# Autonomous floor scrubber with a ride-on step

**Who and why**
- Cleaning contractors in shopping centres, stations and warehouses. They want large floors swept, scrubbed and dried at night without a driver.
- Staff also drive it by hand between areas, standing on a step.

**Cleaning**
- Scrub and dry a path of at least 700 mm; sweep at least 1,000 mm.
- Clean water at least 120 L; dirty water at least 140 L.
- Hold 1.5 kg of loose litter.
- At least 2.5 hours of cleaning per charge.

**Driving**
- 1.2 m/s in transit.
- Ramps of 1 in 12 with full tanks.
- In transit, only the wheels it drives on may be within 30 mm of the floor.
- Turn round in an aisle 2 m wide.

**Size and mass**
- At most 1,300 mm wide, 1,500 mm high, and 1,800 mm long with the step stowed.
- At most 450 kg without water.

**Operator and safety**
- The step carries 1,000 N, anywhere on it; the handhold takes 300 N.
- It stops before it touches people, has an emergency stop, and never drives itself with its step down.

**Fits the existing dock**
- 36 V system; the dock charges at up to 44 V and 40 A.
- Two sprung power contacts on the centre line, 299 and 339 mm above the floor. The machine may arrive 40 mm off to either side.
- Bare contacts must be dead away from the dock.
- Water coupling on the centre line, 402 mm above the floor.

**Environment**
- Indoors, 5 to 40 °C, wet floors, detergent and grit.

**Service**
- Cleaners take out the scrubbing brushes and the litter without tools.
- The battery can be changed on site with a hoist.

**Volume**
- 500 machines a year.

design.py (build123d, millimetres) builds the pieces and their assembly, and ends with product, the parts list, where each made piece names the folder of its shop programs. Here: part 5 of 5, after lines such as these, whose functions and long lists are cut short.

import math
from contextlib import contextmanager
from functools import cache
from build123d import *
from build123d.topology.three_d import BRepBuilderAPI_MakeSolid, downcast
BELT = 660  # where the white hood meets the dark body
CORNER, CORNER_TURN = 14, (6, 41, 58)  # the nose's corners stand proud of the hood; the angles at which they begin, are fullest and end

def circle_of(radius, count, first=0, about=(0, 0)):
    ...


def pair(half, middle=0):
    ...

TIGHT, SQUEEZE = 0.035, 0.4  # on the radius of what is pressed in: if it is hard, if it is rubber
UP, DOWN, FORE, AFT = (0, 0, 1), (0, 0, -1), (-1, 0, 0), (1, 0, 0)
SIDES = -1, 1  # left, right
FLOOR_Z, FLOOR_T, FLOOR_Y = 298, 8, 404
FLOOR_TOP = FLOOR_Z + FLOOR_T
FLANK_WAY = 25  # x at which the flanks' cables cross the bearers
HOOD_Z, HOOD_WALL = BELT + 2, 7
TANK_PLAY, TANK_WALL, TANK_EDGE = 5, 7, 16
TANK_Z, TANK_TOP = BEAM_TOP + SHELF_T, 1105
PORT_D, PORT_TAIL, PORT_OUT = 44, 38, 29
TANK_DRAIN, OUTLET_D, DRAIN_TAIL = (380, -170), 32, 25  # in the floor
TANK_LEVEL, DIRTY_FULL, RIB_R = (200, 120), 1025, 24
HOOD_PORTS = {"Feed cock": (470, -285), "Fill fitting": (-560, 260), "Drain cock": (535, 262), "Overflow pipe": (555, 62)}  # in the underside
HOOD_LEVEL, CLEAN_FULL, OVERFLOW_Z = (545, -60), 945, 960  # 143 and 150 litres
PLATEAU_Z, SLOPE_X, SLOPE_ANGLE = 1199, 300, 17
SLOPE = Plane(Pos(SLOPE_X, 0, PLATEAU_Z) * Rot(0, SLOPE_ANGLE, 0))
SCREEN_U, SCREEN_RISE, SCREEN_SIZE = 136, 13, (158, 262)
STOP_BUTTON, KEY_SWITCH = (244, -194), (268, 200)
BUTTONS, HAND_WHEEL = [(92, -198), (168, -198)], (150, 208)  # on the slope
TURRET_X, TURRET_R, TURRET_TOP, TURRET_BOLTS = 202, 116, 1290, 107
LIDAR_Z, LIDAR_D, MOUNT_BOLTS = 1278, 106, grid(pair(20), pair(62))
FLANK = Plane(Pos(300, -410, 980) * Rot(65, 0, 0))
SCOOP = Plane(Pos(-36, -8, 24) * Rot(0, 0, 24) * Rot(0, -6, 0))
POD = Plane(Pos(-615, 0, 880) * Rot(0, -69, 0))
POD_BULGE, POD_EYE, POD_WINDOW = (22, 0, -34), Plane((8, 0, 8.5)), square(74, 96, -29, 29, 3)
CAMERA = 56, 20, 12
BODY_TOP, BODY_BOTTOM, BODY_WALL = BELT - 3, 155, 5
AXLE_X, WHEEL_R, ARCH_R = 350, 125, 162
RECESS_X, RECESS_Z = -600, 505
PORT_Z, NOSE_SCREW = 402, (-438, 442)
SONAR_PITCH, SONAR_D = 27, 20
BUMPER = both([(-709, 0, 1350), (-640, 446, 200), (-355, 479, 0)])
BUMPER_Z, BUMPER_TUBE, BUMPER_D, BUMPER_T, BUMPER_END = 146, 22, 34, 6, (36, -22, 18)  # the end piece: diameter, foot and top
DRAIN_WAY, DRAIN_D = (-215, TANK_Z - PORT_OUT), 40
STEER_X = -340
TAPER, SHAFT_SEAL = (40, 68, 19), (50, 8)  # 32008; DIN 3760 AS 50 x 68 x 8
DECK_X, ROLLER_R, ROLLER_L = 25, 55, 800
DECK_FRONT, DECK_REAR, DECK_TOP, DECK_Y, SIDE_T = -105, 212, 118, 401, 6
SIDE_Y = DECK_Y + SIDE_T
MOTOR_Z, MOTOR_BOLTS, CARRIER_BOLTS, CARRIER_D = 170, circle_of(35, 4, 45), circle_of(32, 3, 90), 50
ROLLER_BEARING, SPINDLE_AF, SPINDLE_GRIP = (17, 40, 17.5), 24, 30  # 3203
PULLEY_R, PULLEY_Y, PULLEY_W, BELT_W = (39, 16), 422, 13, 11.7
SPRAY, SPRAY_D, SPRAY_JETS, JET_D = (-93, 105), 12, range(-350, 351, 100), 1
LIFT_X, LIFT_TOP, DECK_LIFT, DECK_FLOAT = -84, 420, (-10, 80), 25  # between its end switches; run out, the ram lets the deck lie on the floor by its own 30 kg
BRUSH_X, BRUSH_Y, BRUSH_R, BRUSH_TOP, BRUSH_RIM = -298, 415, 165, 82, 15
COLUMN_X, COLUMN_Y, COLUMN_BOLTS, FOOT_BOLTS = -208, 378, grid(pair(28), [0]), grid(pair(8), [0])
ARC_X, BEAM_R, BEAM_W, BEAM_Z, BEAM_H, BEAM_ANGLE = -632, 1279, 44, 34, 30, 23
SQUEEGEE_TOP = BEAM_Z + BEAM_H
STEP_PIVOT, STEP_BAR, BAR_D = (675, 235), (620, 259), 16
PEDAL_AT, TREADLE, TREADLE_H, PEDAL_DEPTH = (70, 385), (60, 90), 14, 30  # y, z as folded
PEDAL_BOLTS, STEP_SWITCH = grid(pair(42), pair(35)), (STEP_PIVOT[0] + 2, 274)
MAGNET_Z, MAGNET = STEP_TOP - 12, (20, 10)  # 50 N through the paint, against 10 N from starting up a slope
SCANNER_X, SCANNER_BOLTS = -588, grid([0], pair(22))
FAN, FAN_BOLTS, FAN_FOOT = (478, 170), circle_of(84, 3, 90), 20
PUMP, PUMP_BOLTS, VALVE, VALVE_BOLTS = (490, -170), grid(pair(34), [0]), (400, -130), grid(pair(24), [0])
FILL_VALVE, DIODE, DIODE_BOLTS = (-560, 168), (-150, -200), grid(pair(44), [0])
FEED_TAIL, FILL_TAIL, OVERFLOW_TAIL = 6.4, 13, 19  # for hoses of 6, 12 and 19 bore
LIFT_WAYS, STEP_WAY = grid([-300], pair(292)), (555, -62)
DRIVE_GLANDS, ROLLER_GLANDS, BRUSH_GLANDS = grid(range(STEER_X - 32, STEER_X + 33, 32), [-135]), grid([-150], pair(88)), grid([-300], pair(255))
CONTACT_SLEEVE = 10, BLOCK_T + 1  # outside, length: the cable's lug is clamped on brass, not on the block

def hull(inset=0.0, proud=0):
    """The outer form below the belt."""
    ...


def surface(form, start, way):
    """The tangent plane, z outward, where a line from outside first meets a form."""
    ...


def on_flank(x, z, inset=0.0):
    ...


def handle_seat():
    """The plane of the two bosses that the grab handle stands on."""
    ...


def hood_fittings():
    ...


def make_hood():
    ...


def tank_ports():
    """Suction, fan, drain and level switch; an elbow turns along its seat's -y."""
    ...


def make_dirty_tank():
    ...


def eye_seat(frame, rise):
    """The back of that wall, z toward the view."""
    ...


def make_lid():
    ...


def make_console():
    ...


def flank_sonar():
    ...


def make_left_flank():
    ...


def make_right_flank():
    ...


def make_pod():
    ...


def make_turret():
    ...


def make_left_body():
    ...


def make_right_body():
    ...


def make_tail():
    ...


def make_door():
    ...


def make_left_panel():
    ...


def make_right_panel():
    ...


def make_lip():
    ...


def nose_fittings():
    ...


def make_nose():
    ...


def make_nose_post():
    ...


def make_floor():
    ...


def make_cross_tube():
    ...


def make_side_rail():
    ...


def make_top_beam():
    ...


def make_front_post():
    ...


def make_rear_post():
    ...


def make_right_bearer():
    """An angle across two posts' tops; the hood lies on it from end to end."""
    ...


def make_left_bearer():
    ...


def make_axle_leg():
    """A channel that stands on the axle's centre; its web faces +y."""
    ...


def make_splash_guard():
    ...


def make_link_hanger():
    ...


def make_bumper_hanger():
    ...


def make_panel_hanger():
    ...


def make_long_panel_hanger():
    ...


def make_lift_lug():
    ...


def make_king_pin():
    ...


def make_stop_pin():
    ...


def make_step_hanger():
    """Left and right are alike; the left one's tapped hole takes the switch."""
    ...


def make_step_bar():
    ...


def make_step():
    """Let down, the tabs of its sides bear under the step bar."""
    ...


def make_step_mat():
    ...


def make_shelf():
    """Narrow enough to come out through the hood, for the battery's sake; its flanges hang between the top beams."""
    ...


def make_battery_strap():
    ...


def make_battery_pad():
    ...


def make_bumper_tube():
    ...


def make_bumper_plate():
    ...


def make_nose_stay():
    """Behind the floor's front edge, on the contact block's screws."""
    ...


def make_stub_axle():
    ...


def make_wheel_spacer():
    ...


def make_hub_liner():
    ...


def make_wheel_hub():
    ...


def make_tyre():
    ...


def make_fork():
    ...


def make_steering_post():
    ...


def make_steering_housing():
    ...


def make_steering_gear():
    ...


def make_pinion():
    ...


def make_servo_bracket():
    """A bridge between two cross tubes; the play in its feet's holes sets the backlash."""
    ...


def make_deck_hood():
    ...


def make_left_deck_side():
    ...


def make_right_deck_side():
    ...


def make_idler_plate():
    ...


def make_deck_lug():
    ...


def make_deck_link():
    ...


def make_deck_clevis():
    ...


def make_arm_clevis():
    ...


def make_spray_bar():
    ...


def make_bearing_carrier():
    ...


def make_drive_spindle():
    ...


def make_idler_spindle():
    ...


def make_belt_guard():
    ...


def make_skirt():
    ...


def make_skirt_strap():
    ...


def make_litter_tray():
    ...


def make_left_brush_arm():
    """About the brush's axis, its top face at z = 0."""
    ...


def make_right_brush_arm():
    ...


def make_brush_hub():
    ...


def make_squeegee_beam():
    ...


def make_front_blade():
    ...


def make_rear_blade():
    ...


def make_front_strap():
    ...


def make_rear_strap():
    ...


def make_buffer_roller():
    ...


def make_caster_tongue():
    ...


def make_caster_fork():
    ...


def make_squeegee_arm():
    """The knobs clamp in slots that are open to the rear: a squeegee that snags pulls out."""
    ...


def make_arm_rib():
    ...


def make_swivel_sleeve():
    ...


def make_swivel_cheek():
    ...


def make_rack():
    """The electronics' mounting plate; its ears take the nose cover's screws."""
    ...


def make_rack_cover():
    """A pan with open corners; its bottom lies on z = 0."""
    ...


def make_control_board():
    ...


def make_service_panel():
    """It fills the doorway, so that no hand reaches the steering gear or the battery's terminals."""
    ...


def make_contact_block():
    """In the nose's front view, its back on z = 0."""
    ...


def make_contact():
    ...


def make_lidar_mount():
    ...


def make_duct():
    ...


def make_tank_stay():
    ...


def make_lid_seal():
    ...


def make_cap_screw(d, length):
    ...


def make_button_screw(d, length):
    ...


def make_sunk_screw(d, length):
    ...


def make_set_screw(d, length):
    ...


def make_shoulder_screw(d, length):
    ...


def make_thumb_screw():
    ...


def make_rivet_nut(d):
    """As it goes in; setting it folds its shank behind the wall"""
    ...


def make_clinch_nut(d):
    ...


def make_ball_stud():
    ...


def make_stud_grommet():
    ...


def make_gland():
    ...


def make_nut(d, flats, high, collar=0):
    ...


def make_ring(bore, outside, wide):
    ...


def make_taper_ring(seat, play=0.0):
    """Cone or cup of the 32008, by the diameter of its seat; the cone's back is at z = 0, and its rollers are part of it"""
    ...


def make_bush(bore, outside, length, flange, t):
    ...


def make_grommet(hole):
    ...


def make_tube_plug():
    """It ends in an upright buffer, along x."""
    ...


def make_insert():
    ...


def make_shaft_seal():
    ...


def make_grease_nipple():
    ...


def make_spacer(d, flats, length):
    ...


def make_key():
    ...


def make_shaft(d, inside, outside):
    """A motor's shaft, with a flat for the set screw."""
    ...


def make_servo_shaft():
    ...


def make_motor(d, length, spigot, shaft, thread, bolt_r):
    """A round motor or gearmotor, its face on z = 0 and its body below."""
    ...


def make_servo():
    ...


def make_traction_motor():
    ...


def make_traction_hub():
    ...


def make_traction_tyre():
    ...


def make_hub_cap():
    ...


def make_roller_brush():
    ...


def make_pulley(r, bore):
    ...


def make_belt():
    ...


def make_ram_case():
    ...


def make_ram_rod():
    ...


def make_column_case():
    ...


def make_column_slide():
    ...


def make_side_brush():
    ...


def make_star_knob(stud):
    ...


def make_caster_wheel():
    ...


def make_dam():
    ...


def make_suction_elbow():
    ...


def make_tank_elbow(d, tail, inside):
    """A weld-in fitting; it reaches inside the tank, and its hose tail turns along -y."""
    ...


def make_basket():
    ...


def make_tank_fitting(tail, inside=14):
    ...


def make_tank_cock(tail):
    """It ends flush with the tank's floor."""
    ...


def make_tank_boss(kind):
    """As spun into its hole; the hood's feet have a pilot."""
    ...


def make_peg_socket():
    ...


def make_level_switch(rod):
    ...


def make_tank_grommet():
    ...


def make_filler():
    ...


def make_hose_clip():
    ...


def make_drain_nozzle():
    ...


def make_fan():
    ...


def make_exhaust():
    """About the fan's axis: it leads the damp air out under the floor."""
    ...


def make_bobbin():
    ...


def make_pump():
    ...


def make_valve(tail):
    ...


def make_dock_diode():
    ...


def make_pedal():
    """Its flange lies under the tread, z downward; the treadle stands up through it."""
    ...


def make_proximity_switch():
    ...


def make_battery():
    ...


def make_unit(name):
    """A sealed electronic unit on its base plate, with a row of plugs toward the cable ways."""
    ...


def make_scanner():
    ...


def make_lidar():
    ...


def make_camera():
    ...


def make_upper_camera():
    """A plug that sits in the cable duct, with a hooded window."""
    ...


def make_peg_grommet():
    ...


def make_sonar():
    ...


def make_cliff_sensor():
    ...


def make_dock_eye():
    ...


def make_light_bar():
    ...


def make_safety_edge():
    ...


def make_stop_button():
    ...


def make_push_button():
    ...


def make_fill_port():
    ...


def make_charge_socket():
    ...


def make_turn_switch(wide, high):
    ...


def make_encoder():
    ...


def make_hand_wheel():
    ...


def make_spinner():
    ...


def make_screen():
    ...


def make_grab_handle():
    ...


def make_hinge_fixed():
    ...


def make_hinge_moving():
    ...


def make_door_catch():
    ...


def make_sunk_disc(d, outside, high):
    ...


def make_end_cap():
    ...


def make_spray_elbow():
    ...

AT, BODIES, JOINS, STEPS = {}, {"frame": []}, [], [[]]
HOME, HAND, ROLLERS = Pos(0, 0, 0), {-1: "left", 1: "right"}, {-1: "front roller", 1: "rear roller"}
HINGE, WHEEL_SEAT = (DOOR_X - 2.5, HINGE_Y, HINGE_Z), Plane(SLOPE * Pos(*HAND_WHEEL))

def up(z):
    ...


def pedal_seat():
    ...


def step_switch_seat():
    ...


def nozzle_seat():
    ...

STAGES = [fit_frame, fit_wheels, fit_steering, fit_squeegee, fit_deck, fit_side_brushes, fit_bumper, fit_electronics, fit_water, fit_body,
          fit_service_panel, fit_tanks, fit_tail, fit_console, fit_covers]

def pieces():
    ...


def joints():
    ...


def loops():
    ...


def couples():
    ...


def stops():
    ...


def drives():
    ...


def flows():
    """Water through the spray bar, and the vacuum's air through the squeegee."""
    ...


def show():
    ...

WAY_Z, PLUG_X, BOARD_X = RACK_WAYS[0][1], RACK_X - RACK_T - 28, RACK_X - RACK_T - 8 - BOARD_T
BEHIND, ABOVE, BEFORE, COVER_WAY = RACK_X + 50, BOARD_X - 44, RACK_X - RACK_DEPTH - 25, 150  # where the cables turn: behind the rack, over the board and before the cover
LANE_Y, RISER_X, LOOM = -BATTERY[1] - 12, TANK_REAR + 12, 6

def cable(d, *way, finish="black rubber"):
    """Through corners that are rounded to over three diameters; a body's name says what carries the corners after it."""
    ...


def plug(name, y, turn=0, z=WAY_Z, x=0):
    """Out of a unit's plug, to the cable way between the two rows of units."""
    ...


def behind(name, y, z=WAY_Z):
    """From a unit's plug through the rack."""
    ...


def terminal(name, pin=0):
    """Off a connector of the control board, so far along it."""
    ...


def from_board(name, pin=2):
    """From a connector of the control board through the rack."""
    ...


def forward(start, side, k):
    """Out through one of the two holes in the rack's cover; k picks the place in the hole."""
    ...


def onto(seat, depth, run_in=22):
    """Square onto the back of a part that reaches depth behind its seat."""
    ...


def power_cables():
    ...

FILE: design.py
def drive_cables():
    found = [cable(8, *plug("Steering drive", 20), (BEHIND - 20, 90, WAY_Z), (BEHIND - 20, 90, 540), (STEER_X - 30, 90, 540)),
             cable(8, *behind("Brush drive", 38), (380, 260, WAY_Z), (380, FAN[1], 370), (FAN[0] - 54, FAN[1], 370)),
             cable(4, *from_board("DECK"), (-200, -60, 440), (-150, 0, 380), "deck ram", (LIFT_X - 21, 0, 380))]
    for k, (d, gland) in enumerate(zip((7, 9, 9), DRIVE_GLANDS), -1):
        loop = [(*gland, 420 + 10 * k), (*gland, 240 + 10 * k), (STEER_X + 130 + 11 * k, -80, 270), (STEER_X + 115 + 11 * k, 60, 284)]
        found.append(cable(d, *behind("Traction drive", 10 * k - 26), (BEHIND, -30, 440 + 10 * k), *loop, "fork", (STEER_X, 100 + 11 * k, 284), (STEER_X, 100 + 11 * k, WHEEL_R + 54)))
    for side, roller_y, brush_y, roller_way, brush_way, lift_way in zip(SIDES, (-22, 16), (-30, 27), ROLLER_GLANDS, BRUSH_GLANDS, LIFT_WAYS):
        found += [cable(8, *behind("Brush drive", roller_y), (-250, 215, 440 - 8 * side), (*roller_way, 420), (*roller_way, 225),
                        "deck", (DECK_X, side * 110, MOTOR_Z + 10), (DECK_X, side * (DECK_Y - 220), MOTOR_Z + 10)),
                  cable(6, *behind("Brush drive", brush_y, WAY_Z - 8), (BEHIND + 5, brush_way[1], 420), (*brush_way, 420), (*brush_way, 215),
                        HAND[side] + " brush arm", (BRUSH_X, side * 340, 200), (BRUSH_X, side * (BRUSH_Y - 30), 200)),
                  cable(4, *from_board(HAND[side].upper()), (BEHIND + 20, side * 270, 435), (*lift_way, 435), (*lift_way, 270), (COLUMN_X, side * 320, 270), (COLUMN_X, side * (COLUMN_Y - 20), 270))]
    return found

def rear_cables():
    """Along the battery's left side: to the pump, the valve, the squeegee and the step, and up behind the tank to the console."""
    def lane(k, z, x):
        return [(-300, LANE_Y - LOOM * k, z), (x, LANE_Y - LOOM * k, z)]

    top, over = up(PLATEAU_Z), TANK_TOP + 27
    console = [(behind("Computer", 16, 478), [(TURRET_X, 18, over + 4), (TURRET_X, 18, LIDAR_Z)]), (behind("Computer", -14, 478), onto(Plane(SLOPE * Pos(SCREEN_U, -60, SCREEN_RISE)), 20)),
               (behind("Computer", -20, 478), onto(WHEEL_SEAT, 34, 14)), (behind("Safety relay", -14), onto(Plane(top * Pos(*STOP_BUTTON)), 40)),
               (from_board("CONSOLE", 1), onto(Plane(top * Pos(*KEY_SWITCH)), 30)), (from_board("CONSOLE", 6), onto(Plane(SLOPE * Pos(*BUTTONS[0])), 28)),
               (from_board("DIRTY"), [(*TANK_LEVEL, over + 4), (*TANK_LEVEL, TANK_TOP + 14)]), (from_board("CONSOLE", 11), onto(Plane(SLOPE * Pos(*BUTTONS[1])), 28))]
    found = []
    for i, (start, end) in enumerate(console):
        way = lane(i % 3, 548 - LOOM * (i // 3), RISER_X + LOOM * (i // 3))
        x, y, _ = way[-1]
        climb = [(x, y, TANK_TOP - 10), (x - 40, y + 40, over)] if Vector(end[0]).X < SLOPE_X + 30 else [(x, y, TANK_TOP - 10 - 35 * (end is console[-1][1]))]
        found.append(cable(4, *start, *way, *climb, *end))
    step_way = [(STEP_WAY[0] + x, STEP_WAY[1] + y) for x, y in circle_of(3, 3)]
    pedal = [pedal_seat().from_local_coords((u, -TREADLE[1] / 2 - 3, 19)) for u in pair(3)]
    for k, (start, point, end) in enumerate(zip((behind("Safety relay", 14), behind("Traction drive", 30)), step_way, pedal)):
        found.append(cable(4, *start, (-345, -170 - LOOM * k, 458), *lane(k, 450, 390), (*point, 440), (*point, 235), (620, end.Y, 225), "step", (end.X, end.Y, STEP_PIVOT[1] - 8), end))
    switch = step_switch_seat()
    found.append(cable(4, *behind("Safety relay", 19), *lane(2, 450, 390), (*step_way[2], 440), (*step_way[2], 205), (590, -250, 205), (STEP_SWITCH[0], -250, STEP_SWITCH[1]), switch.offset(32).origin))
    return found + [cable(4, *from_board("PUMP"), *lane(0, 420, PUMP[0] - 30), (PUMP[0], -130, 420), (PUMP[0], -130, FLOOR_TOP + 68)),
                    cable(4, *from_board("VALVE"), *lane(1, 414, VALVE[0]), (*VALVE, 414), (*VALVE, FLOOR_TOP + 72)),
                    cable(4, *from_board("SQUEEGEE"), *lane(2, 408, 392), (392, -45, 400), (392, -45, 250), "squeegee ram", (410, -50, 185), (410, -21, 185)),
                    cable(4, *from_board("CLEAN"), *lane(3, 430, 380), (400, -60, 430), (*HOOD_LEVEL, 560), (*HOOD_LEVEL, HOOD_Z - 14))]


def sensor_cables():
    def computer(y):
        return plug("Computer", y, 14)

    sonars, duct, found = nose_fittings()["sonars"], hood_fittings()["duct"], []
    for side, front, corner in zip(SIDES, sonars[:2], sonars[2:]):
        handed = (lambda point: point) if side < 0 else (lambda point: Vector(point.X, -point.Y, point.Z))
        found += [cable(4, *forward(computer(-42), side, 2), *onto(Plane(front * Pos(SONAR_PITCH / 2, 0)), 8)),
                  cable(4, *forward(computer(-37), side, 3), (BEFORE, side * 350, 500), *onto(Plane(corner * Pos(SONAR_PITCH / 2, 0)), 8))]
        camera = Plane(FLANK * eye_seat(SCOOP, 15).location)
        trough = [on_flank(x, z, 7).origin for x, z in ((106, 790), (170, 865), (230, 930))]
        for k, end in enumerate(([flank_sonar().from_local_coords((-SONAR_PITCH / 2, -SONAR_D / 2, -6))], trough + [Vector(300, -425, 965), *onto(camera, CAMERA[2], 14)])):
            x = FLANK_WAY - 3 + 6 * k
            found.append(cable(3, *behind("Computer", -28 - 4 * k + 2 * side, 482), (-392, side * 250 + 4 * k, 520), (-350, side * 320, 585 + 4 * k), (x, side * 320, 585 + 4 * k),
                               (x, side * 388, 610), (x, side * 388, BELT - 0.5), (x, side * (454 - 3 * k), BELT - 0.5), *map(handed, end)))
    down = [(-388, 0, 520), (-388, 0, 825), duct.from_local_coords((0, 0, -180))]
    found += [cable(3, *behind("Computer", 22, 482), *[Vector(p) + (0, 4, 0) for p in down], duct.from_local_coords((0, -4, -34))),
              cable(3, *behind("Computer", 26, 482), *[Vector(p) - (0, 4, 0) for p in down], duct.from_local_coords((-17, 0, -60)), duct.from_local_coords((-17, 0, 8)),
                    Plane(POD * eye_seat(POD_EYE, 9).location).offset(-CAMERA[2]).origin),
              cable(4, *forward(computer(14), -1, 0), (BEFORE, 0, RECESS_Z), (RECESS_X + 20, 0, RECESS_Z)),
              cable(4, *forward(computer(19), 1, 6), (BEFORE, 60, 400), (SCANNER_X + 52, 4, 350), (SCANNER_X + 52, 4, 275), (SCANNER_X + 31, 4, 275)),
              cable(4, *forward(plug("Safety relay", -18, -14), -1, 7), (BEFORE, -50, 400), (SCANNER_X + 56, 0, 350), (SCANNER_X + 56, 0, 265), (SCANNER_X + 31, 0, 265)),
              cable(4, *forward(terminal("FILL", 2), -1, 5), (BEFORE - 5, -100, 440), (*FILL_VALVE, 440), (*FILL_VALVE, FLOOR_TOP + 72)),
              cable(4, *forward(computer(24), 1, 7), (BEFORE - 70, 128, 400), (BEFORE - 70, 128, 266), (-650, 128, 266)),
              cable(4, *forward(terminal("LIGHT", 2), -1, 4), (BEFORE - 30, -100, 607), surface(hull(BODY_WALL, CORNER), (-800, -100, 607), AFT).origin),
              cable(4, *forward(plug("Safety relay", -24, -14), -1, 6), (BEFORE, -60, 400), (SCANNER_X + 52, -4, 350), (SCANNER_X + 52, -4, 285), (-470, -120, 285), (-460, -330, 285), (-400, -345, 260),
                    (-335, -380, 268), (-335, -440, BUMPER_Z), (BUMPER[2][0] - 10, 14 - BUMPER[2][1], BUMPER_Z))]
    return found


def hoses():
    """Each is drawn at its outside diameter."""
    suction, fan, drain = [port.from_local_coords((0, -60, PORT_OUT)) for port in tank_ports()[:3]]
    elbow, nozzle, clear = (ARC_X + BEAM_R - 22.5, 0, SQUEEGEE_TOP + 49), nozzle_seat(), {"finish": "grey plastic"}
    inlet, valve_z, tail_z, (feed, fill, empty, overflow) = (PUMP[1] - 65, FLOOR_TOP + 42), FLOOR_TOP + 34, HOOD_Z - 42, HOOD_PORTS.values()
    return [cable(45, "squeegee", elbow, "frame", (520, 0, 173), (520, 0, 400), (suction.X, suction.Y, 600), suction),
            cable(45, fan, (fan.X, fan.Y, 700), (*FAN, 570), (*FAN, FLOOR_TOP + FAN_FOOT + 200)),
            cable(32, drain, drain + Vector(25, 0, 0), (565, *DRAIN_WAY), (745, *DRAIN_WAY), (715, -255, 800), *onto(nozzle, 60, 50)),
            cable(10, (*feed, tail_z), (*feed, 480), (580, -305, inlet[1]), (580, *inlet), (PUMP[0] + 55, *inlet), **clear),
            cable(10, (PUMP[0] - 55, *inlet), (VALVE[0], inlet[0], valve_z), (VALVE[0], VALVE[1] - 32, valve_z), **clear),
            cable(10, (VALVE[0], VALVE[1] + 32, valve_z), (VALVE[0], -62, valve_z), (VALVE[0], -62, 265), (330, -130, 265), (SPRAY[0], -130, 265), (SPRAY[0], -330, 265),
                  "deck", (SPRAY[0], -SIDE_Y - 20, 190), (SPRAY[0], -SIDE_Y - 20, SPRAY[1] + 23), **clear),
            cable(18, nose_fittings()["port"].offset(-34).origin, (FILL_VALVE[0] - 15, 0, PORT_Z), (FILL_VALVE[0], 100, valve_z), (FILL_VALVE[0], FILL_VALVE[1] - 32, valve_z), **clear),
            cable(18, (FILL_VALVE[0], FILL_VALVE[1] + 32, valve_z), (*fill, valve_z), (*fill, tail_z), **clear),
            cable(18, (*empty, tail_z), (*empty, FLOOR_Z - 30), **clear), cable(25, (*overflow, tail_z), (*overflow, FLOOR_Z - 30), **clear)]


# Rails
#   36 V, 150 A: battery (BMS, 150 A fuse) - main switch - contactor box, 35 mm2 a pole; 130 A at the traction peak while scrubbing. The box's fused outputs feed the converter
#                at all times, and through the contactor the traction drive (80 A) and the brush drive (45 A, 75 A peak), each by two 16 mm2 cores, and the steering drive (15 A, 2 x 2.5 mm2).
#                The charging socket goes to the battery's charging port (50 A, 10 mm2); the dock contacts reach it through the ideal diode, so that they are never live from within.
#   24 V, 15 A:  converter - computer, safety relay with the scanner, pedal and step switch, and the control board's logic, level switches and light bar.
#   24 V, 8 A:   control board - a contact of the safety relay - back to the board, for both rams, both brush lifts, the pump and both valves.
#   12 V, 10 A:  converter - computer's sensor ports; 5 V from its USB ports.
# Drivers and inputs, each with a cable of its own
#   traction drive: wheel motor (two 16 mm2 cores), its encoder and brake (a third cable; all looped under the floor for +-90 degrees), the pedal's Hall sensor.
#   steering drive: servo motor and its encoder.     brush drive: two roller motors, two side brush motors, vacuum motor.
#   control board: deck ram, squeegee ram, two brush lifts, pump, water valve, fill valve, light bar; it reads the key switch, two push buttons, the clean tank's probe (low, full)
#                  and the dirty tank's switch. The fill valve shuts at full or without power.
#   computer: two lidars, four cameras, six sonars, drop sensor, docking sensor, screen, hand wheel encoder, the safety relay's state; CAN to the control board, the three drives
#             and the battery, which bars driving while a charger is on.
#   safety relay: stop button, safety edge, the scanner's protective field, step switch and the pedal's contacts in; contactor coil and the 8 A rail out, so that each cuts all
#                 ten drives and drops the brake. With the step down it runs only while the pedal is held: the pedal meters the speed and the push buttons choose the direction.
#                 It runs by itself only with the step folded.
def cables():
    return power_cables() + drive_cables() + rear_cables() + sensor_cables() + hoses()


if __name__ == "__main__":
    for stage in STAGES:
        stage()
    assembly = Compound(children=[
        *[at * make_floor() for at in AT["Floor"]],  # Floor
        *[at * make_front_post() for at in AT["Front post"]],  # Front post
        *[at * make_rear_post() for at in AT["Rear post"]],  # Rear post
        *[at * make_side_rail() for at in AT["Side rail"]],  # Side rail
        *[at * make_cross_tube() for at in AT["Cross tube"]],  # Cross tube
        *[at * make_top_beam() for at in AT["Top beam"]],  # Top beam
        *[at * make_left_bearer() for at in AT["Left bearer"]],  # Left bearer
        *[at * make_right_bearer() for at in AT["Right bearer"]],  # Right bearer
        *[at * make_lift_lug() for at in AT["Lift lug"]],  # Lift lug
        *[at * make_king_pin() for at in AT["King pin"]],  # King pin
        *[at * make_stop_pin() for at in AT["Stop pin"]],  # Stop pin
        *[at * make_axle_leg() for at in AT["Axle leg"]],  # Axle leg
        *[at * make_link_hanger() for at in AT["Link hanger"]],  # Link hanger
        *[at * make_bumper_hanger() for at in AT["Bumper hanger"]],  # Bumper hanger
        *[at * make_panel_hanger() for at in AT["Panel hanger"]],  # Panel hanger
        *[at * make_long_panel_hanger() for at in AT["Long panel hanger"]],  # Long panel hanger
        *[at * make_step_hanger() for at in AT["Step hanger"]],  # Step hanger
        *[at * make_step_bar() for at in AT["Step bar"]],  # Step bar
        *[at * make_shelf() for at in AT["Shelf"]],  # Shelf
        *[at * make_servo_bracket() for at in AT["Servo bracket"]],  # Servo bracket
        *[at * make_deck_link() for at in AT["Deck link"]],  # Deck link
        *[at * make_swivel_sleeve() for at in AT["Swivel sleeve"]],  # Swivel sleeve
        *[at * make_swivel_cheek() for at in AT["Swivel cheek"]],  # Swivel cheek
        *[at * make_squeegee_arm() for at in AT["Squeegee arm"]],  # Squeegee arm
        *[at * make_arm_rib() for at in AT["Arm rib"]],  # Arm rib
        *[at * make_bumper_plate() for at in AT["Bumper plate"]],  # Bumper plate
        *[at * make_bumper_tube() for at in AT["Bumper tube"]],  # Bumper tube
        *[at * make_battery_strap() for at in AT["Battery strap"]],  # Battery strap
        *[at * make_service_panel() for at in AT["Service panel"]],  # Service panel
        *[at * make_nose_stay() for at in AT["Nose stay"]],  # Nose stay
        *[at * make_stub_axle() for at in AT["Stub axle"]],  # Stub axle
        *[at * make_steering_post() for at in AT["Steering post"]],  # Steering post
        *[at * make_steering_gear() for at in AT["Steering gear"]],  # Steering gear
        *[at * make_pinion() for at in AT["Pinion"]],  # Pinion
        *[at * make_wheel_spacer() for at in AT["Wheel spacer"]],  # Wheel spacer
        *[at * make_hub_liner() for at in AT["Hub liner"]],  # Hub liner
        *[at * make_steering_housing() for at in AT["Steering housing"]],  # Steering housing
        *[at * make_fork() for at in AT["Fork"]],  # Fork
        *[at * make_step() for at in AT["Step"]],  # Step
        *[at * make_wheel_hub() for at in AT["Wheel hub"]],  # Wheel hub
        *[at * make_tyre() for at in AT["Tyre"]],  # Tyre
        *[at * make_deck_hood() for at in AT["Deck hood"]],  # Deck hood
        *[at * make_left_deck_side() for at in AT["Left deck side"]],  # Left deck side
        *[at * make_right_deck_side() for at in AT["Right deck side"]],  # Right deck side
        *[at * make_deck_lug() for at in AT["Deck lug"]],  # Deck lug
        *[at * make_deck_clevis() for at in AT["Deck clevis"]],  # Deck clevis
        *[at * make_spray_bar() for at in AT["Spray bar"]],  # Spray bar
        *[at * make_drive_spindle() for at in AT["Drive spindle"]],  # Drive spindle
        *[at * make_idler_spindle() for at in AT["Idler spindle"]],  # Idler spindle
        *[at * make_idler_plate() for at in AT["Idler plate"]],  # Idler plate
        *[at * make_skirt_strap() for at in AT["Skirt strap"]],  # Skirt strap
        *[at * make_left_brush_arm() for at in AT["Left brush arm"]],  # Left brush arm
        *[at * make_right_brush_arm() for at in AT["Right brush arm"]],  # Right brush arm
        *[at * make_front_strap() for at in AT["Front strap"]],  # Front strap
        *[at * make_rear_strap() for at in AT["Rear strap"]],  # Rear strap
        *[at * make_caster_tongue() for at in AT["Caster tongue"]],  # Caster tongue
        *[at * make_caster_fork() for at in AT["Caster fork"]],  # Caster fork
        *[at * make_arm_clevis() for at in AT["Arm clevis"]],  # Arm clevis
        *[at * make_bearing_carrier() for at in AT["Bearing carrier"]],  # Bearing carrier
        *[at * make_brush_hub() for at in AT["Brush hub"]],  # Brush hub
        *[at * make_squeegee_beam() for at in AT["Squeegee beam"]],  # Squeegee beam
        *[at * make_rack() for at in AT["Rack"]],  # Rack
        *[at * make_rack_cover() for at in AT["Rack cover"]],  # Rack cover
        *[at * make_lidar_mount() for at in AT["Lidar mount"]],  # Lidar mount
        *[at * make_belt_guard() for at in AT["Belt guard"]],  # Belt guard
        *[at * make_battery_pad() for at in AT["Battery pad"]],  # Battery pad
        *[at * make_litter_tray() for at in AT["Litter tray"]],  # Litter tray
        *[at * make_skirt() for at in AT["Skirt"]],  # Skirt
        *[at * make_step_mat() for at in AT["Step mat"]],  # Step mat
        *[at * make_lid_seal() for at in AT["Lid seal"]],  # Lid seal
        *[at * make_front_blade() for at in AT["Front blade"]],  # Front blade
        *[at * make_rear_blade() for at in AT["Rear blade"]],  # Rear blade
        *[at * make_splash_guard() for at in AT["Splash guard"]],  # Splash guard
        *[at * make_buffer_roller() for at in AT["Buffer roller"]],  # Buffer roller
        *[at * make_contact_block() for at in AT["Contact block"]],  # Contact block
        *[at * make_contact() for at in AT["Contact"]],  # Contact
        *[at * make_control_board() for at in AT["Control board"]],  # Control board
        *[at * make_hood() for at in AT["Hood"]],  # Hood
        *[at * make_dirty_tank() for at in AT["Dirty tank"]],  # Dirty tank
        *[at * make_duct() for at in AT["Cable duct"]],  # Cable duct
        *[at * make_tank_stay() for at in AT["Tank stay"]],  # Tank stay
        *[at * make_lid() for at in AT["Lid"]],  # Lid
        *[at * make_console() for at in AT["Console"]],  # Console
        *[at * make_turret() for at in AT["Turret"]],  # Turret
        *[at * make_left_flank() for at in AT["Left flank"]],  # Left flank
        *[at * make_right_flank() for at in AT["Right flank"]],  # Right flank
        *[at * make_pod() for at in AT["Pod"]],  # Pod
        *[at * make_left_body() for at in AT["Left body"]],  # Left body
        *[at * make_right_body() for at in AT["Right body"]],  # Right body
        *[at * make_tail() for at in AT["Tail"]],  # Tail
        *[at * make_door() for at in AT["Door"]],  # Door
        *[at * make_left_panel() for at in AT["Left panel"]],  # Left panel
        *[at * make_right_panel() for at in AT["Right panel"]],  # Right panel
        *[at * make_lip() for at in AT["Lip"]],  # Lip
        *[at * make_nose() for at in AT["Nose"]],  # Nose
        *[at * make_nose_post() for at in AT["Nose post"]],  # Nose post
        *[at * make_ring(25, 33.6, 15) for at in AT["Wheel bearing inner ring"]],  # Wheel bearing inner ring
        *[at * make_ring(34, 52, 15) for at in AT["Wheel bearing outer ring"]],  # Wheel bearing outer ring
        *[at * make_taper_ring(TAPER[0]) for at in AT["Steering bearing inner ring"]],  # Steering bearing inner ring
        *[at * make_taper_ring(TAPER[1], 0.03) for at in AT["Steering bearing outer ring"]],  # Steering bearing outer ring
        *[at * make_shaft_seal() for at in AT["Shaft seal"]],  # Shaft seal
        *[at * make_grease_nipple() for at in AT["Grease nipple"]],  # Grease nipple
        *[at * make_ring(ROLLER_BEARING[0], 26, ROLLER_BEARING[2]) for at in AT["Roller bearing inner ring"]],  # Roller bearing inner ring
        *[at * make_ring(26.2, *ROLLER_BEARING[1:]) for at in AT["Roller bearing outer ring"]],  # Roller bearing outer ring
        *[at * make_bush(12, 14, 8, 20, 1) for at in AT["Pivot bush"]],  # Pivot bush
        *[at * make_bush(25, 30, 20, 40, 2) for at in AT["Swivel bush"]],  # Swivel bush
        *[at * make_ring(10.5, 32, 2.5) for at in AT["Washer 10x32"]],  # Washer 10x32
        *[at * make_key() for at in AT["Key"]],  # Key
        *[at * make_ring(35, 52, 8) for at in AT["Shaft nut"]],  # Shaft nut
        *[at * make_hub_cap() for at in AT["Hub cap"]],  # Hub cap
        *[at * make_traction_motor() for at in AT["Traction motor"]],  # Traction motor
        *[at * make_traction_hub() for at in AT["Traction hub"]],  # Traction hub
        *[at * make_traction_tyre() for at in AT["Traction tyre"]],  # Traction tyre
        *[at * make_servo() for at in AT["Steering servo"]],  # Steering servo
        *[at * make_servo_shaft() for at in AT["Steering servo shaft"]],  # Steering servo shaft
        *[at * make_motor(90, 220, 40, 12, 6, 35) for at in AT["Roller motor"]],  # Roller motor
        *[at * make_shaft(12, 20, PULLEY_Y + PULLEY_W - DECK_Y) for at in AT["Roller motor shaft"]],  # Roller motor shaft
        *[at * make_motor(62, 135, 28, 15, 5, 25) for at in AT["Brush gearmotor"]],  # Brush gearmotor
        *[at * make_shaft(15, 20, 32) for at in AT["Brush gearmotor shaft"]],  # Brush gearmotor shaft
        *[at * make_pulley(PULLEY_R[0], ROLLER_BEARING[0]) for at in AT["Roller pulley"]],  # Roller pulley
        *[at * make_pulley(PULLEY_R[1], 12) for at in AT["Motor pulley"]],  # Motor pulley
        *[at * make_belt() for at in AT["Belt"]],  # Belt
        *[at * make_roller_brush() for at in AT["Roller brush"]],  # Roller brush
        *[at * make_side_brush() for at in AT["Side brush"]],  # Side brush
        *[at * make_ram_case() for at in AT["Ram case"]],  # Ram case
        *[at * make_ram_rod() for at in AT["Ram rod"]],  # Ram rod
        *[at * make_ram_case() for at in AT["Short ram case"]],  # Short ram case
        *[at * make_ram_rod() for at in AT["Short ram rod"]],  # Short ram rod
        *[at * make_column_case() for at in AT["Lift column"]],  # Lift column
        *[at * make_column_slide() for at in AT["Lift slide"]],  # Lift slide
        *[at * make_end_cap() for at in AT["End cap"]],  # End cap
        *[at * make_spray_elbow() for at in AT["Spray elbow"]],  # Spray elbow
        *[at * make_suction_elbow() for at in AT["Suction elbow"]],  # Suction elbow
        *[at * make_star_knob(20) for at in AT["Star knob"]],  # Star knob
        *[at * make_star_knob(12) for at in AT["Caster knob"]],  # Caster knob
        *[at * make_dam() for at in AT["Channel dam"]],  # Channel dam
        *[at * make_caster_wheel() for at in AT["Caster wheel"]],  # Caster wheel
        *[at * make_scanner() for at in AT["Scanner"]],  # Scanner
        *[at * make_lidar() for at in AT["Lidar"]],  # Lidar
        *[at * make_ring(LIDAR_D - 8, LIDAR_D - 1, 34) for at in AT["Lidar window"]],  # Lidar window
        *[at * make_camera() for at in AT["Camera"]],  # Camera
        *[at * make_upper_camera() for at in AT["Upper camera"]],  # Upper camera
        *[at * make_sonar() for at in AT["Sonar"]],  # Sonar
        *[at * make_sonar() for at in AT["Flank sonar"]],  # Flank sonar
        *[at * make_ring(17, 22, 2) for at in AT["Sonar ring"]],  # Sonar ring
        *[at * make_cliff_sensor() for at in AT["Cliff sensor"]],  # Cliff sensor
        *[at * make_dock_eye() for at in AT["Dock eye"]],  # Dock eye
        *[at * make_light_bar() for at in AT["Light bar"]],  # Light bar
        *[at * make_safety_edge() for at in AT["Safety edge"]],  # Safety edge
        *[at * make_battery() for at in AT["Battery"]],  # Battery
        *[at * make_unit("Computer") for at in AT["Computer"]],  # Computer
        *[at * make_unit("Safety relay") for at in AT["Safety relay"]],  # Safety relay
        *[at * make_unit("Steering drive") for at in AT["Steering drive"]],  # Steering drive
        *[at * make_unit("Traction drive") for at in AT["Traction drive"]],  # Traction drive
        *[at * make_unit("Converter") for at in AT["Converter"]],  # Converter
        *[at * make_unit("Contactor") for at in AT["Contactor"]],  # Contactor
        *[at * make_unit("Brush drive") for at in AT["Brush drive"]],  # Brush drive
        *[at * make_dock_diode() for at in AT["Dock diode"]],  # Dock diode
        *[at * make_pedal() for at in AT["Pedal"]],  # Pedal
        *[at * make_proximity_switch() for at in AT["Step switch"]],  # Step switch
        *[at * make_screen() for at in AT["Screen"]],  # Screen
        *[at * make_stop_button() for at in AT["Stop button"]],  # Stop button
        *[at * make_push_button() for at in AT["Push button"]],  # Push button
        *[at * make_turn_switch(18, 12) for at in AT["Key switch"]],  # Key switch
        *[at * make_turn_switch(36, 22) for at in AT["Main switch"]],  # Main switch
        *[at * make_charge_socket() for at in AT["Charge socket"]],  # Charge socket
        *[at * make_fill_port() for at in AT["Fill port"]],  # Fill port
        *[at * make_encoder() for at in AT["Wheel encoder"]],  # Wheel encoder
        *[at * make_shaft(10, 20, 27) for at in AT["Wheel encoder shaft"]],  # Wheel encoder shaft
        *[at * make_hand_wheel() for at in AT["Hand wheel"]],  # Hand wheel
        *[at * make_spinner() for at in AT["Spinner"]],  # Spinner
        *[at * make_grab_handle() for at in AT["Grab handle"]],  # Grab handle
        *[at * make_hinge_fixed() for at in AT["Hinge fixed leaf"]],  # Hinge fixed leaf
        *[at * make_hinge_moving() for at in AT["Hinge moving leaf"]],  # Hinge moving leaf
        *[at * make_door_catch() for at in AT["Door catch"]],  # Door catch
        *[at * make_sunk_disc(5, 20, 6) for at in AT["Door strike"]],  # Door strike
        *[at * make_sunk_disc(4, *MAGNET) for at in AT["Step magnet"]],  # Step magnet
        *[at * make_exhaust() for at in AT["Exhaust elbow"]],  # Exhaust elbow
        *[at * make_fan() for at in AT["Vacuum fan"]],  # Vacuum fan
        *[at * make_bobbin() for at in AT["Rubber mount"]],  # Rubber mount
        *[at * make_pump() for at in AT["Pump"]],  # Pump
        *[at * make_valve(FEED_TAIL) for at in AT["Water valve"]],  # Water valve
        *[at * make_valve(FILL_TAIL) for at in AT["Fill valve"]],  # Fill valve
        *[at * make_tank_cock(FEED_TAIL) for at in AT["Feed cock"]],  # Feed cock
        *[at * make_tank_cock(FILL_TAIL) for at in AT["Drain cock"]],  # Drain cock
        *[at * make_tank_fitting(OVERFLOW_TAIL, OVERFLOW_Z - HOOD_Z) for at in AT["Overflow pipe"]],  # Overflow pipe
        *[at * make_tank_fitting(FILL_TAIL) for at in AT["Fill fitting"]],  # Fill fitting
        *[at * make_tank_boss("foot") for at in AT["Tank boss"]],  # Tank boss
        *[at * make_tank_boss("cover") for at in AT["Cover boss"]],  # Cover boss
        *[at * make_tank_boss("clip") for at in AT["Clip boss"]],  # Clip boss
        *[at * make_tank_boss("handle") for at in AT["Handle boss"]],  # Handle boss
        *[at * make_peg_socket() for at in AT["Peg socket"]],  # Peg socket
        *[at * make_level_switch(TANK_TOP - DIRTY_FULL) for at in AT["Level switch"]],  # Level switch
        *[at * make_level_switch(CLEAN_FULL + 5 - HOOD_Z) for at in AT["Level probe"]],  # Level probe
        *[at * make_tank_grommet() for at in AT["Tank grommet"]],  # Tank grommet
        *[at * make_filler() for at in AT["Filler"]],  # Filler
        *[at * make_peg_grommet() for at in AT["Peg grommet"]],  # Peg grommet
        *[at * make_tank_elbow(PORT_D, PORT_TAIL, 400) for at in AT["Suction inlet"]],  # Suction inlet
        *[at * make_tank_elbow(PORT_D, PORT_TAIL, 150) for at in AT["Float filter"]],  # Float filter
        *[at * make_tank_elbow(OUTLET_D, DRAIN_TAIL, TANK_WALL) for at in AT["Drain outlet"]],  # Drain outlet
        *[at * make_basket() for at in AT["Basket"]],  # Basket
        *[at * make_hose_clip() for at in AT["Hose clip"]],  # Hose clip
        *[at * make_drain_nozzle() for at in AT["Drain nozzle"]],  # Drain nozzle
        *[at * make_ring(6.4, CONTACT_SLEEVE[0] + 2 * TIGHT, CONTACT_SLEEVE[1]) for at in AT["Contact sleeve"]],  # Contact sleeve
        *[at * make_insert() for at in AT["Insert M4"]],  # Insert M4
        *[at * make_spacer(3, 5.5, 8) for at in AT["Spacer M3x8"]],  # Spacer M3x8
        *[at * make_spacer(5, 8, 70) for at in AT["Spacer M5x70"]],  # Spacer M5x70
        *[at * make_spacer(6, 10, 20) for at in AT["Spacer M6x20"]],  # Spacer M6x20
        *[at * make_spacer(6, 10, 35) for at in AT["Spacer M6x35"]],  # Spacer M6x35
        *[at * make_shoulder_screw(8, 50) for at in AT["Shoulder screw 8x50"]],  # Shoulder screw 8x50
        *[at * make_shoulder_screw(8, 60) for at in AT["Shoulder screw 8x60"]],  # Shoulder screw 8x60
        *[at * make_shoulder_screw(12, 10) for at in AT["Shoulder screw 12x10"]],  # Shoulder screw 12x10
        *[at * make_shoulder_screw(12, 12) for at in AT["Shoulder screw 12x12"]],  # Shoulder screw 12x12
        *[at * make_shoulder_screw(12, 25) for at in AT["Shoulder screw 12x25"]],  # Shoulder screw 12x25
        *[at * make_rivet_nut(4) for at in AT["Rivet nut M4"]],  # Rivet nut M4
        *[at * make_rivet_nut(5) for at in AT["Rivet nut M5"]],  # Rivet nut M5
        *[at * make_rivet_nut(6) for at in AT["Rivet nut M6"]],  # Rivet nut M6
        *[at * make_rivet_nut(8) for at in AT["Rivet nut M8"]],  # Rivet nut M8
        *[at * make_clinch_nut(3) for at in AT["Clinch nut M3"]],  # Clinch nut M3
        *[at * make_clinch_nut(4) for at in AT["Clinch nut M4"]],  # Clinch nut M4
        *[at * make_clinch_nut(5) for at in AT["Clinch nut M5"]],  # Clinch nut M5
        *[at * make_thumb_screw() for at in AT["Thumb screw"]],  # Thumb screw
        *[at * make_ball_stud() for at in AT["Ball stud"]],  # Ball stud
        *[at * make_stud_grommet() for at in AT["Stud grommet"]],  # Stud grommet
        *[at * make_gland() for at in AT["Cable gland"]],  # Cable gland
        *[at * make_nut(10, 16, 5) for at in AT["Thin nut M10"]],  # Thin nut M10
        *[at * make_ring(8.4, 16, 1.6) for at in AT["Washer M8"]],  # Washer M8
        *[at * make_ring(6.4, 17, 3) for at in AT["Washer 6x17"]],  # Washer 6x17
        *[at * make_ring(8.4, 30, 2.5) for at in AT["Washer 8x30"]],  # Washer 8x30
        *[at * make_nut(12, 17, 4) for at in AT["Panel nut M12"]],  # Panel nut M12
        *[at * make_nut(20, 24, 5) for at in AT["Panel nut M20"]],  # Panel nut M20
        *[at * make_nut(22, 27, 5) for at in AT["Panel nut M22"]],  # Panel nut M22
        *[at * make_nut(30, 36, 5) for at in AT["Panel nut M30"]],  # Panel nut M30
        *[at * make_nut(40, 46, 5) for at in AT["Panel nut M40"]],  # Panel nut M40
        *[at * make_nut(5, 8, 4.7, 1.5) for at in AT["Lock nut M5"]],  # Lock nut M5
        *[at * make_nut(6, 10, 5.2, 1.8) for at in AT["Lock nut M6"]],  # Lock nut M6
        *[at * make_nut(8, 13, 6.8, 2.4) for at in AT["Lock nut M8"]],  # Lock nut M8
        *[at * make_nut(10, 16, 8.4, 3) for at in AT["Lock nut M10"]],  # Lock nut M10
        *[at * make_nut(20, 30, 18, 6) for at in AT["Lock nut M20"]],  # Lock nut M20
        *[at * make_ring(6.4, 12, 1.6) for at in AT["Washer M6"]],  # Washer M6
        *[at * make_grommet(20) for at in AT["Grommet 20"]],  # Grommet 20
        *[at * make_grommet(36) for at in AT["Grommet 36"]],  # Grommet 36
        *[at * make_grommet(70) for at in AT["Grommet 70"]],  # Grommet 70
        *[at * make_tube_plug() for at in AT["Tube plug"]],  # Tube plug
        *[at * make_nut(4, 7, 3.2) for at in AT["Nut M4"]],  # Nut M4
        *[at * make_button_screw(4, 10) for at in AT["Button screw M4x10"]],  # Button screw M4x10
        *[at * make_button_screw(5, 10) for at in AT["Button screw M5x10"]],  # Button screw M5x10
        *[at * make_button_screw(6, 10) for at in AT["Button screw M6x10"]],  # Button screw M6x10
        *[at * make_button_screw(6, 16) for at in AT["Button screw M6x16"]],  # Button screw M6x16
        *[at * make_button_screw(10, 16) for at in AT["Button screw M10x16"]],  # Button screw M10x16
        *[at * make_cap_screw(3, 6) for at in AT["Cap screw M3x6"]],  # Cap screw M3x6
        *[at * make_cap_screw(4, 8) for at in AT["Cap screw M4x8"]],  # Cap screw M4x8
        *[at * make_cap_screw(4, 40) for at in AT["Cap screw M4x40"]],  # Cap screw M4x40
        *[at * make_cap_screw(5, 8) for at in AT["Cap screw M5x8"]],  # Cap screw M5x8
        *[at * make_cap_screw(5, 10) for at in AT["Cap screw M5x10"]],  # Cap screw M5x10
        *[at * make_cap_screw(5, 16) for at in AT["Cap screw M5x16"]],  # Cap screw M5x16
        *[at * make_cap_screw(5, 20) for at in AT["Cap screw M5x20"]],  # Cap screw M5x20
        *[at * make_cap_screw(5, 65) for at in AT["Cap screw M5x65"]],  # Cap screw M5x65
        *[at * make_cap_screw(6, 10) for at in AT["Cap screw M6x10"]],  # Cap screw M6x10
        *[at * make_cap_screw(6, 12) for at in AT["Cap screw M6x12"]],  # Cap screw M6x12
        *[at * make_cap_screw(6, 14) for at in AT["Cap screw M6x14"]],  # Cap screw M6x14

        *[at * make_cap_screw(6, 16) for at in AT["Cap screw M6x16"]],  # Cap screw M6x16
        *[at * make_cap_screw(6, 20) for at in AT["Cap screw M6x20"]],  # Cap screw M6x20
        *[at * make_cap_screw(6, 30) for at in AT["Cap screw M6x30"]],  # Cap screw M6x30
        *[at * make_cap_screw(6, 35) for at in AT["Cap screw M6x35"]],  # Cap screw M6x35
        *[at * make_cap_screw(6, 45) for at in AT["Cap screw M6x45"]],  # Cap screw M6x45
        *[at * make_cap_screw(8, 12) for at in AT["Cap screw M8x12"]],  # Cap screw M8x12
        *[at * make_cap_screw(8, 20) for at in AT["Cap screw M8x20"]],  # Cap screw M8x20
        *[at * make_cap_screw(8, 25) for at in AT["Cap screw M8x25"]],  # Cap screw M8x25
        *[at * make_sunk_screw(4, 16) for at in AT["Countersunk screw M4x16"]],  # Countersunk screw M4x16
        *[at * make_sunk_screw(5, 16) for at in AT["Countersunk screw M5x16"]],  # Countersunk screw M5x16
        *[at * make_sunk_screw(5, 20) for at in AT["Countersunk screw M5x20"]],  # Countersunk screw M5x20
        *[at * make_set_screw(4, 6) for at in AT["Set screw M4x6"]],  # Set screw M4x6
        *[at * make_set_screw(5, 8) for at in AT["Set screw M5x8"]],  # Set screw M5x8
        *[at * make_set_screw(5, 10) for at in AT["Set screw M5x10"]],  # Set screw M5x10
        *[at * make_set_screw(6, 8) for at in AT["Set screw M6x8"]],  # Set screw M6x8
    ])
    product = {
        "name": "Autonomous floor scrubber",
        "yearly": 500,
        "pieces": pieces(),
        "bodies": BODIES,
        "joins": JOINS,
        "joints": joints(),
        "stops": stops(),
        "loops": loops(),
        "couples": couples(),
        "drives": drives(),
        "rolls": {"along": list(FORE), "wheels": [["traction", "Traction tyre-1"], ["left wheel", "Tyre-1"], ["right wheel", "Tyre-2"]], "driven_by": "traction"},
        "tools": [{"on": "Deck hood-1", "at": [DECK_X, 0, 0], "payload_kg": 1.5}],
        "carries": [{"on": ["Step-1"], "newtons": 1000}, {"on": ["Dirty tank-1"], "newtons": 1700}, {"on": ["Hood-1"], "newtons": 1500}],
        "cables": cables(),
        "order": STEPS[0],
        "show": show(),
        "spec": {"grams": 400000, "size": [None, 1160, 1350], "volts": 36, "flows": flows(),
                 "loads": [{"on": "Grab handle-1", "newtons": 300, "way": list(handle_seat().y_dir), "at": list(handle_seat().from_local_coords((0, 0, 46)))}]},
    }
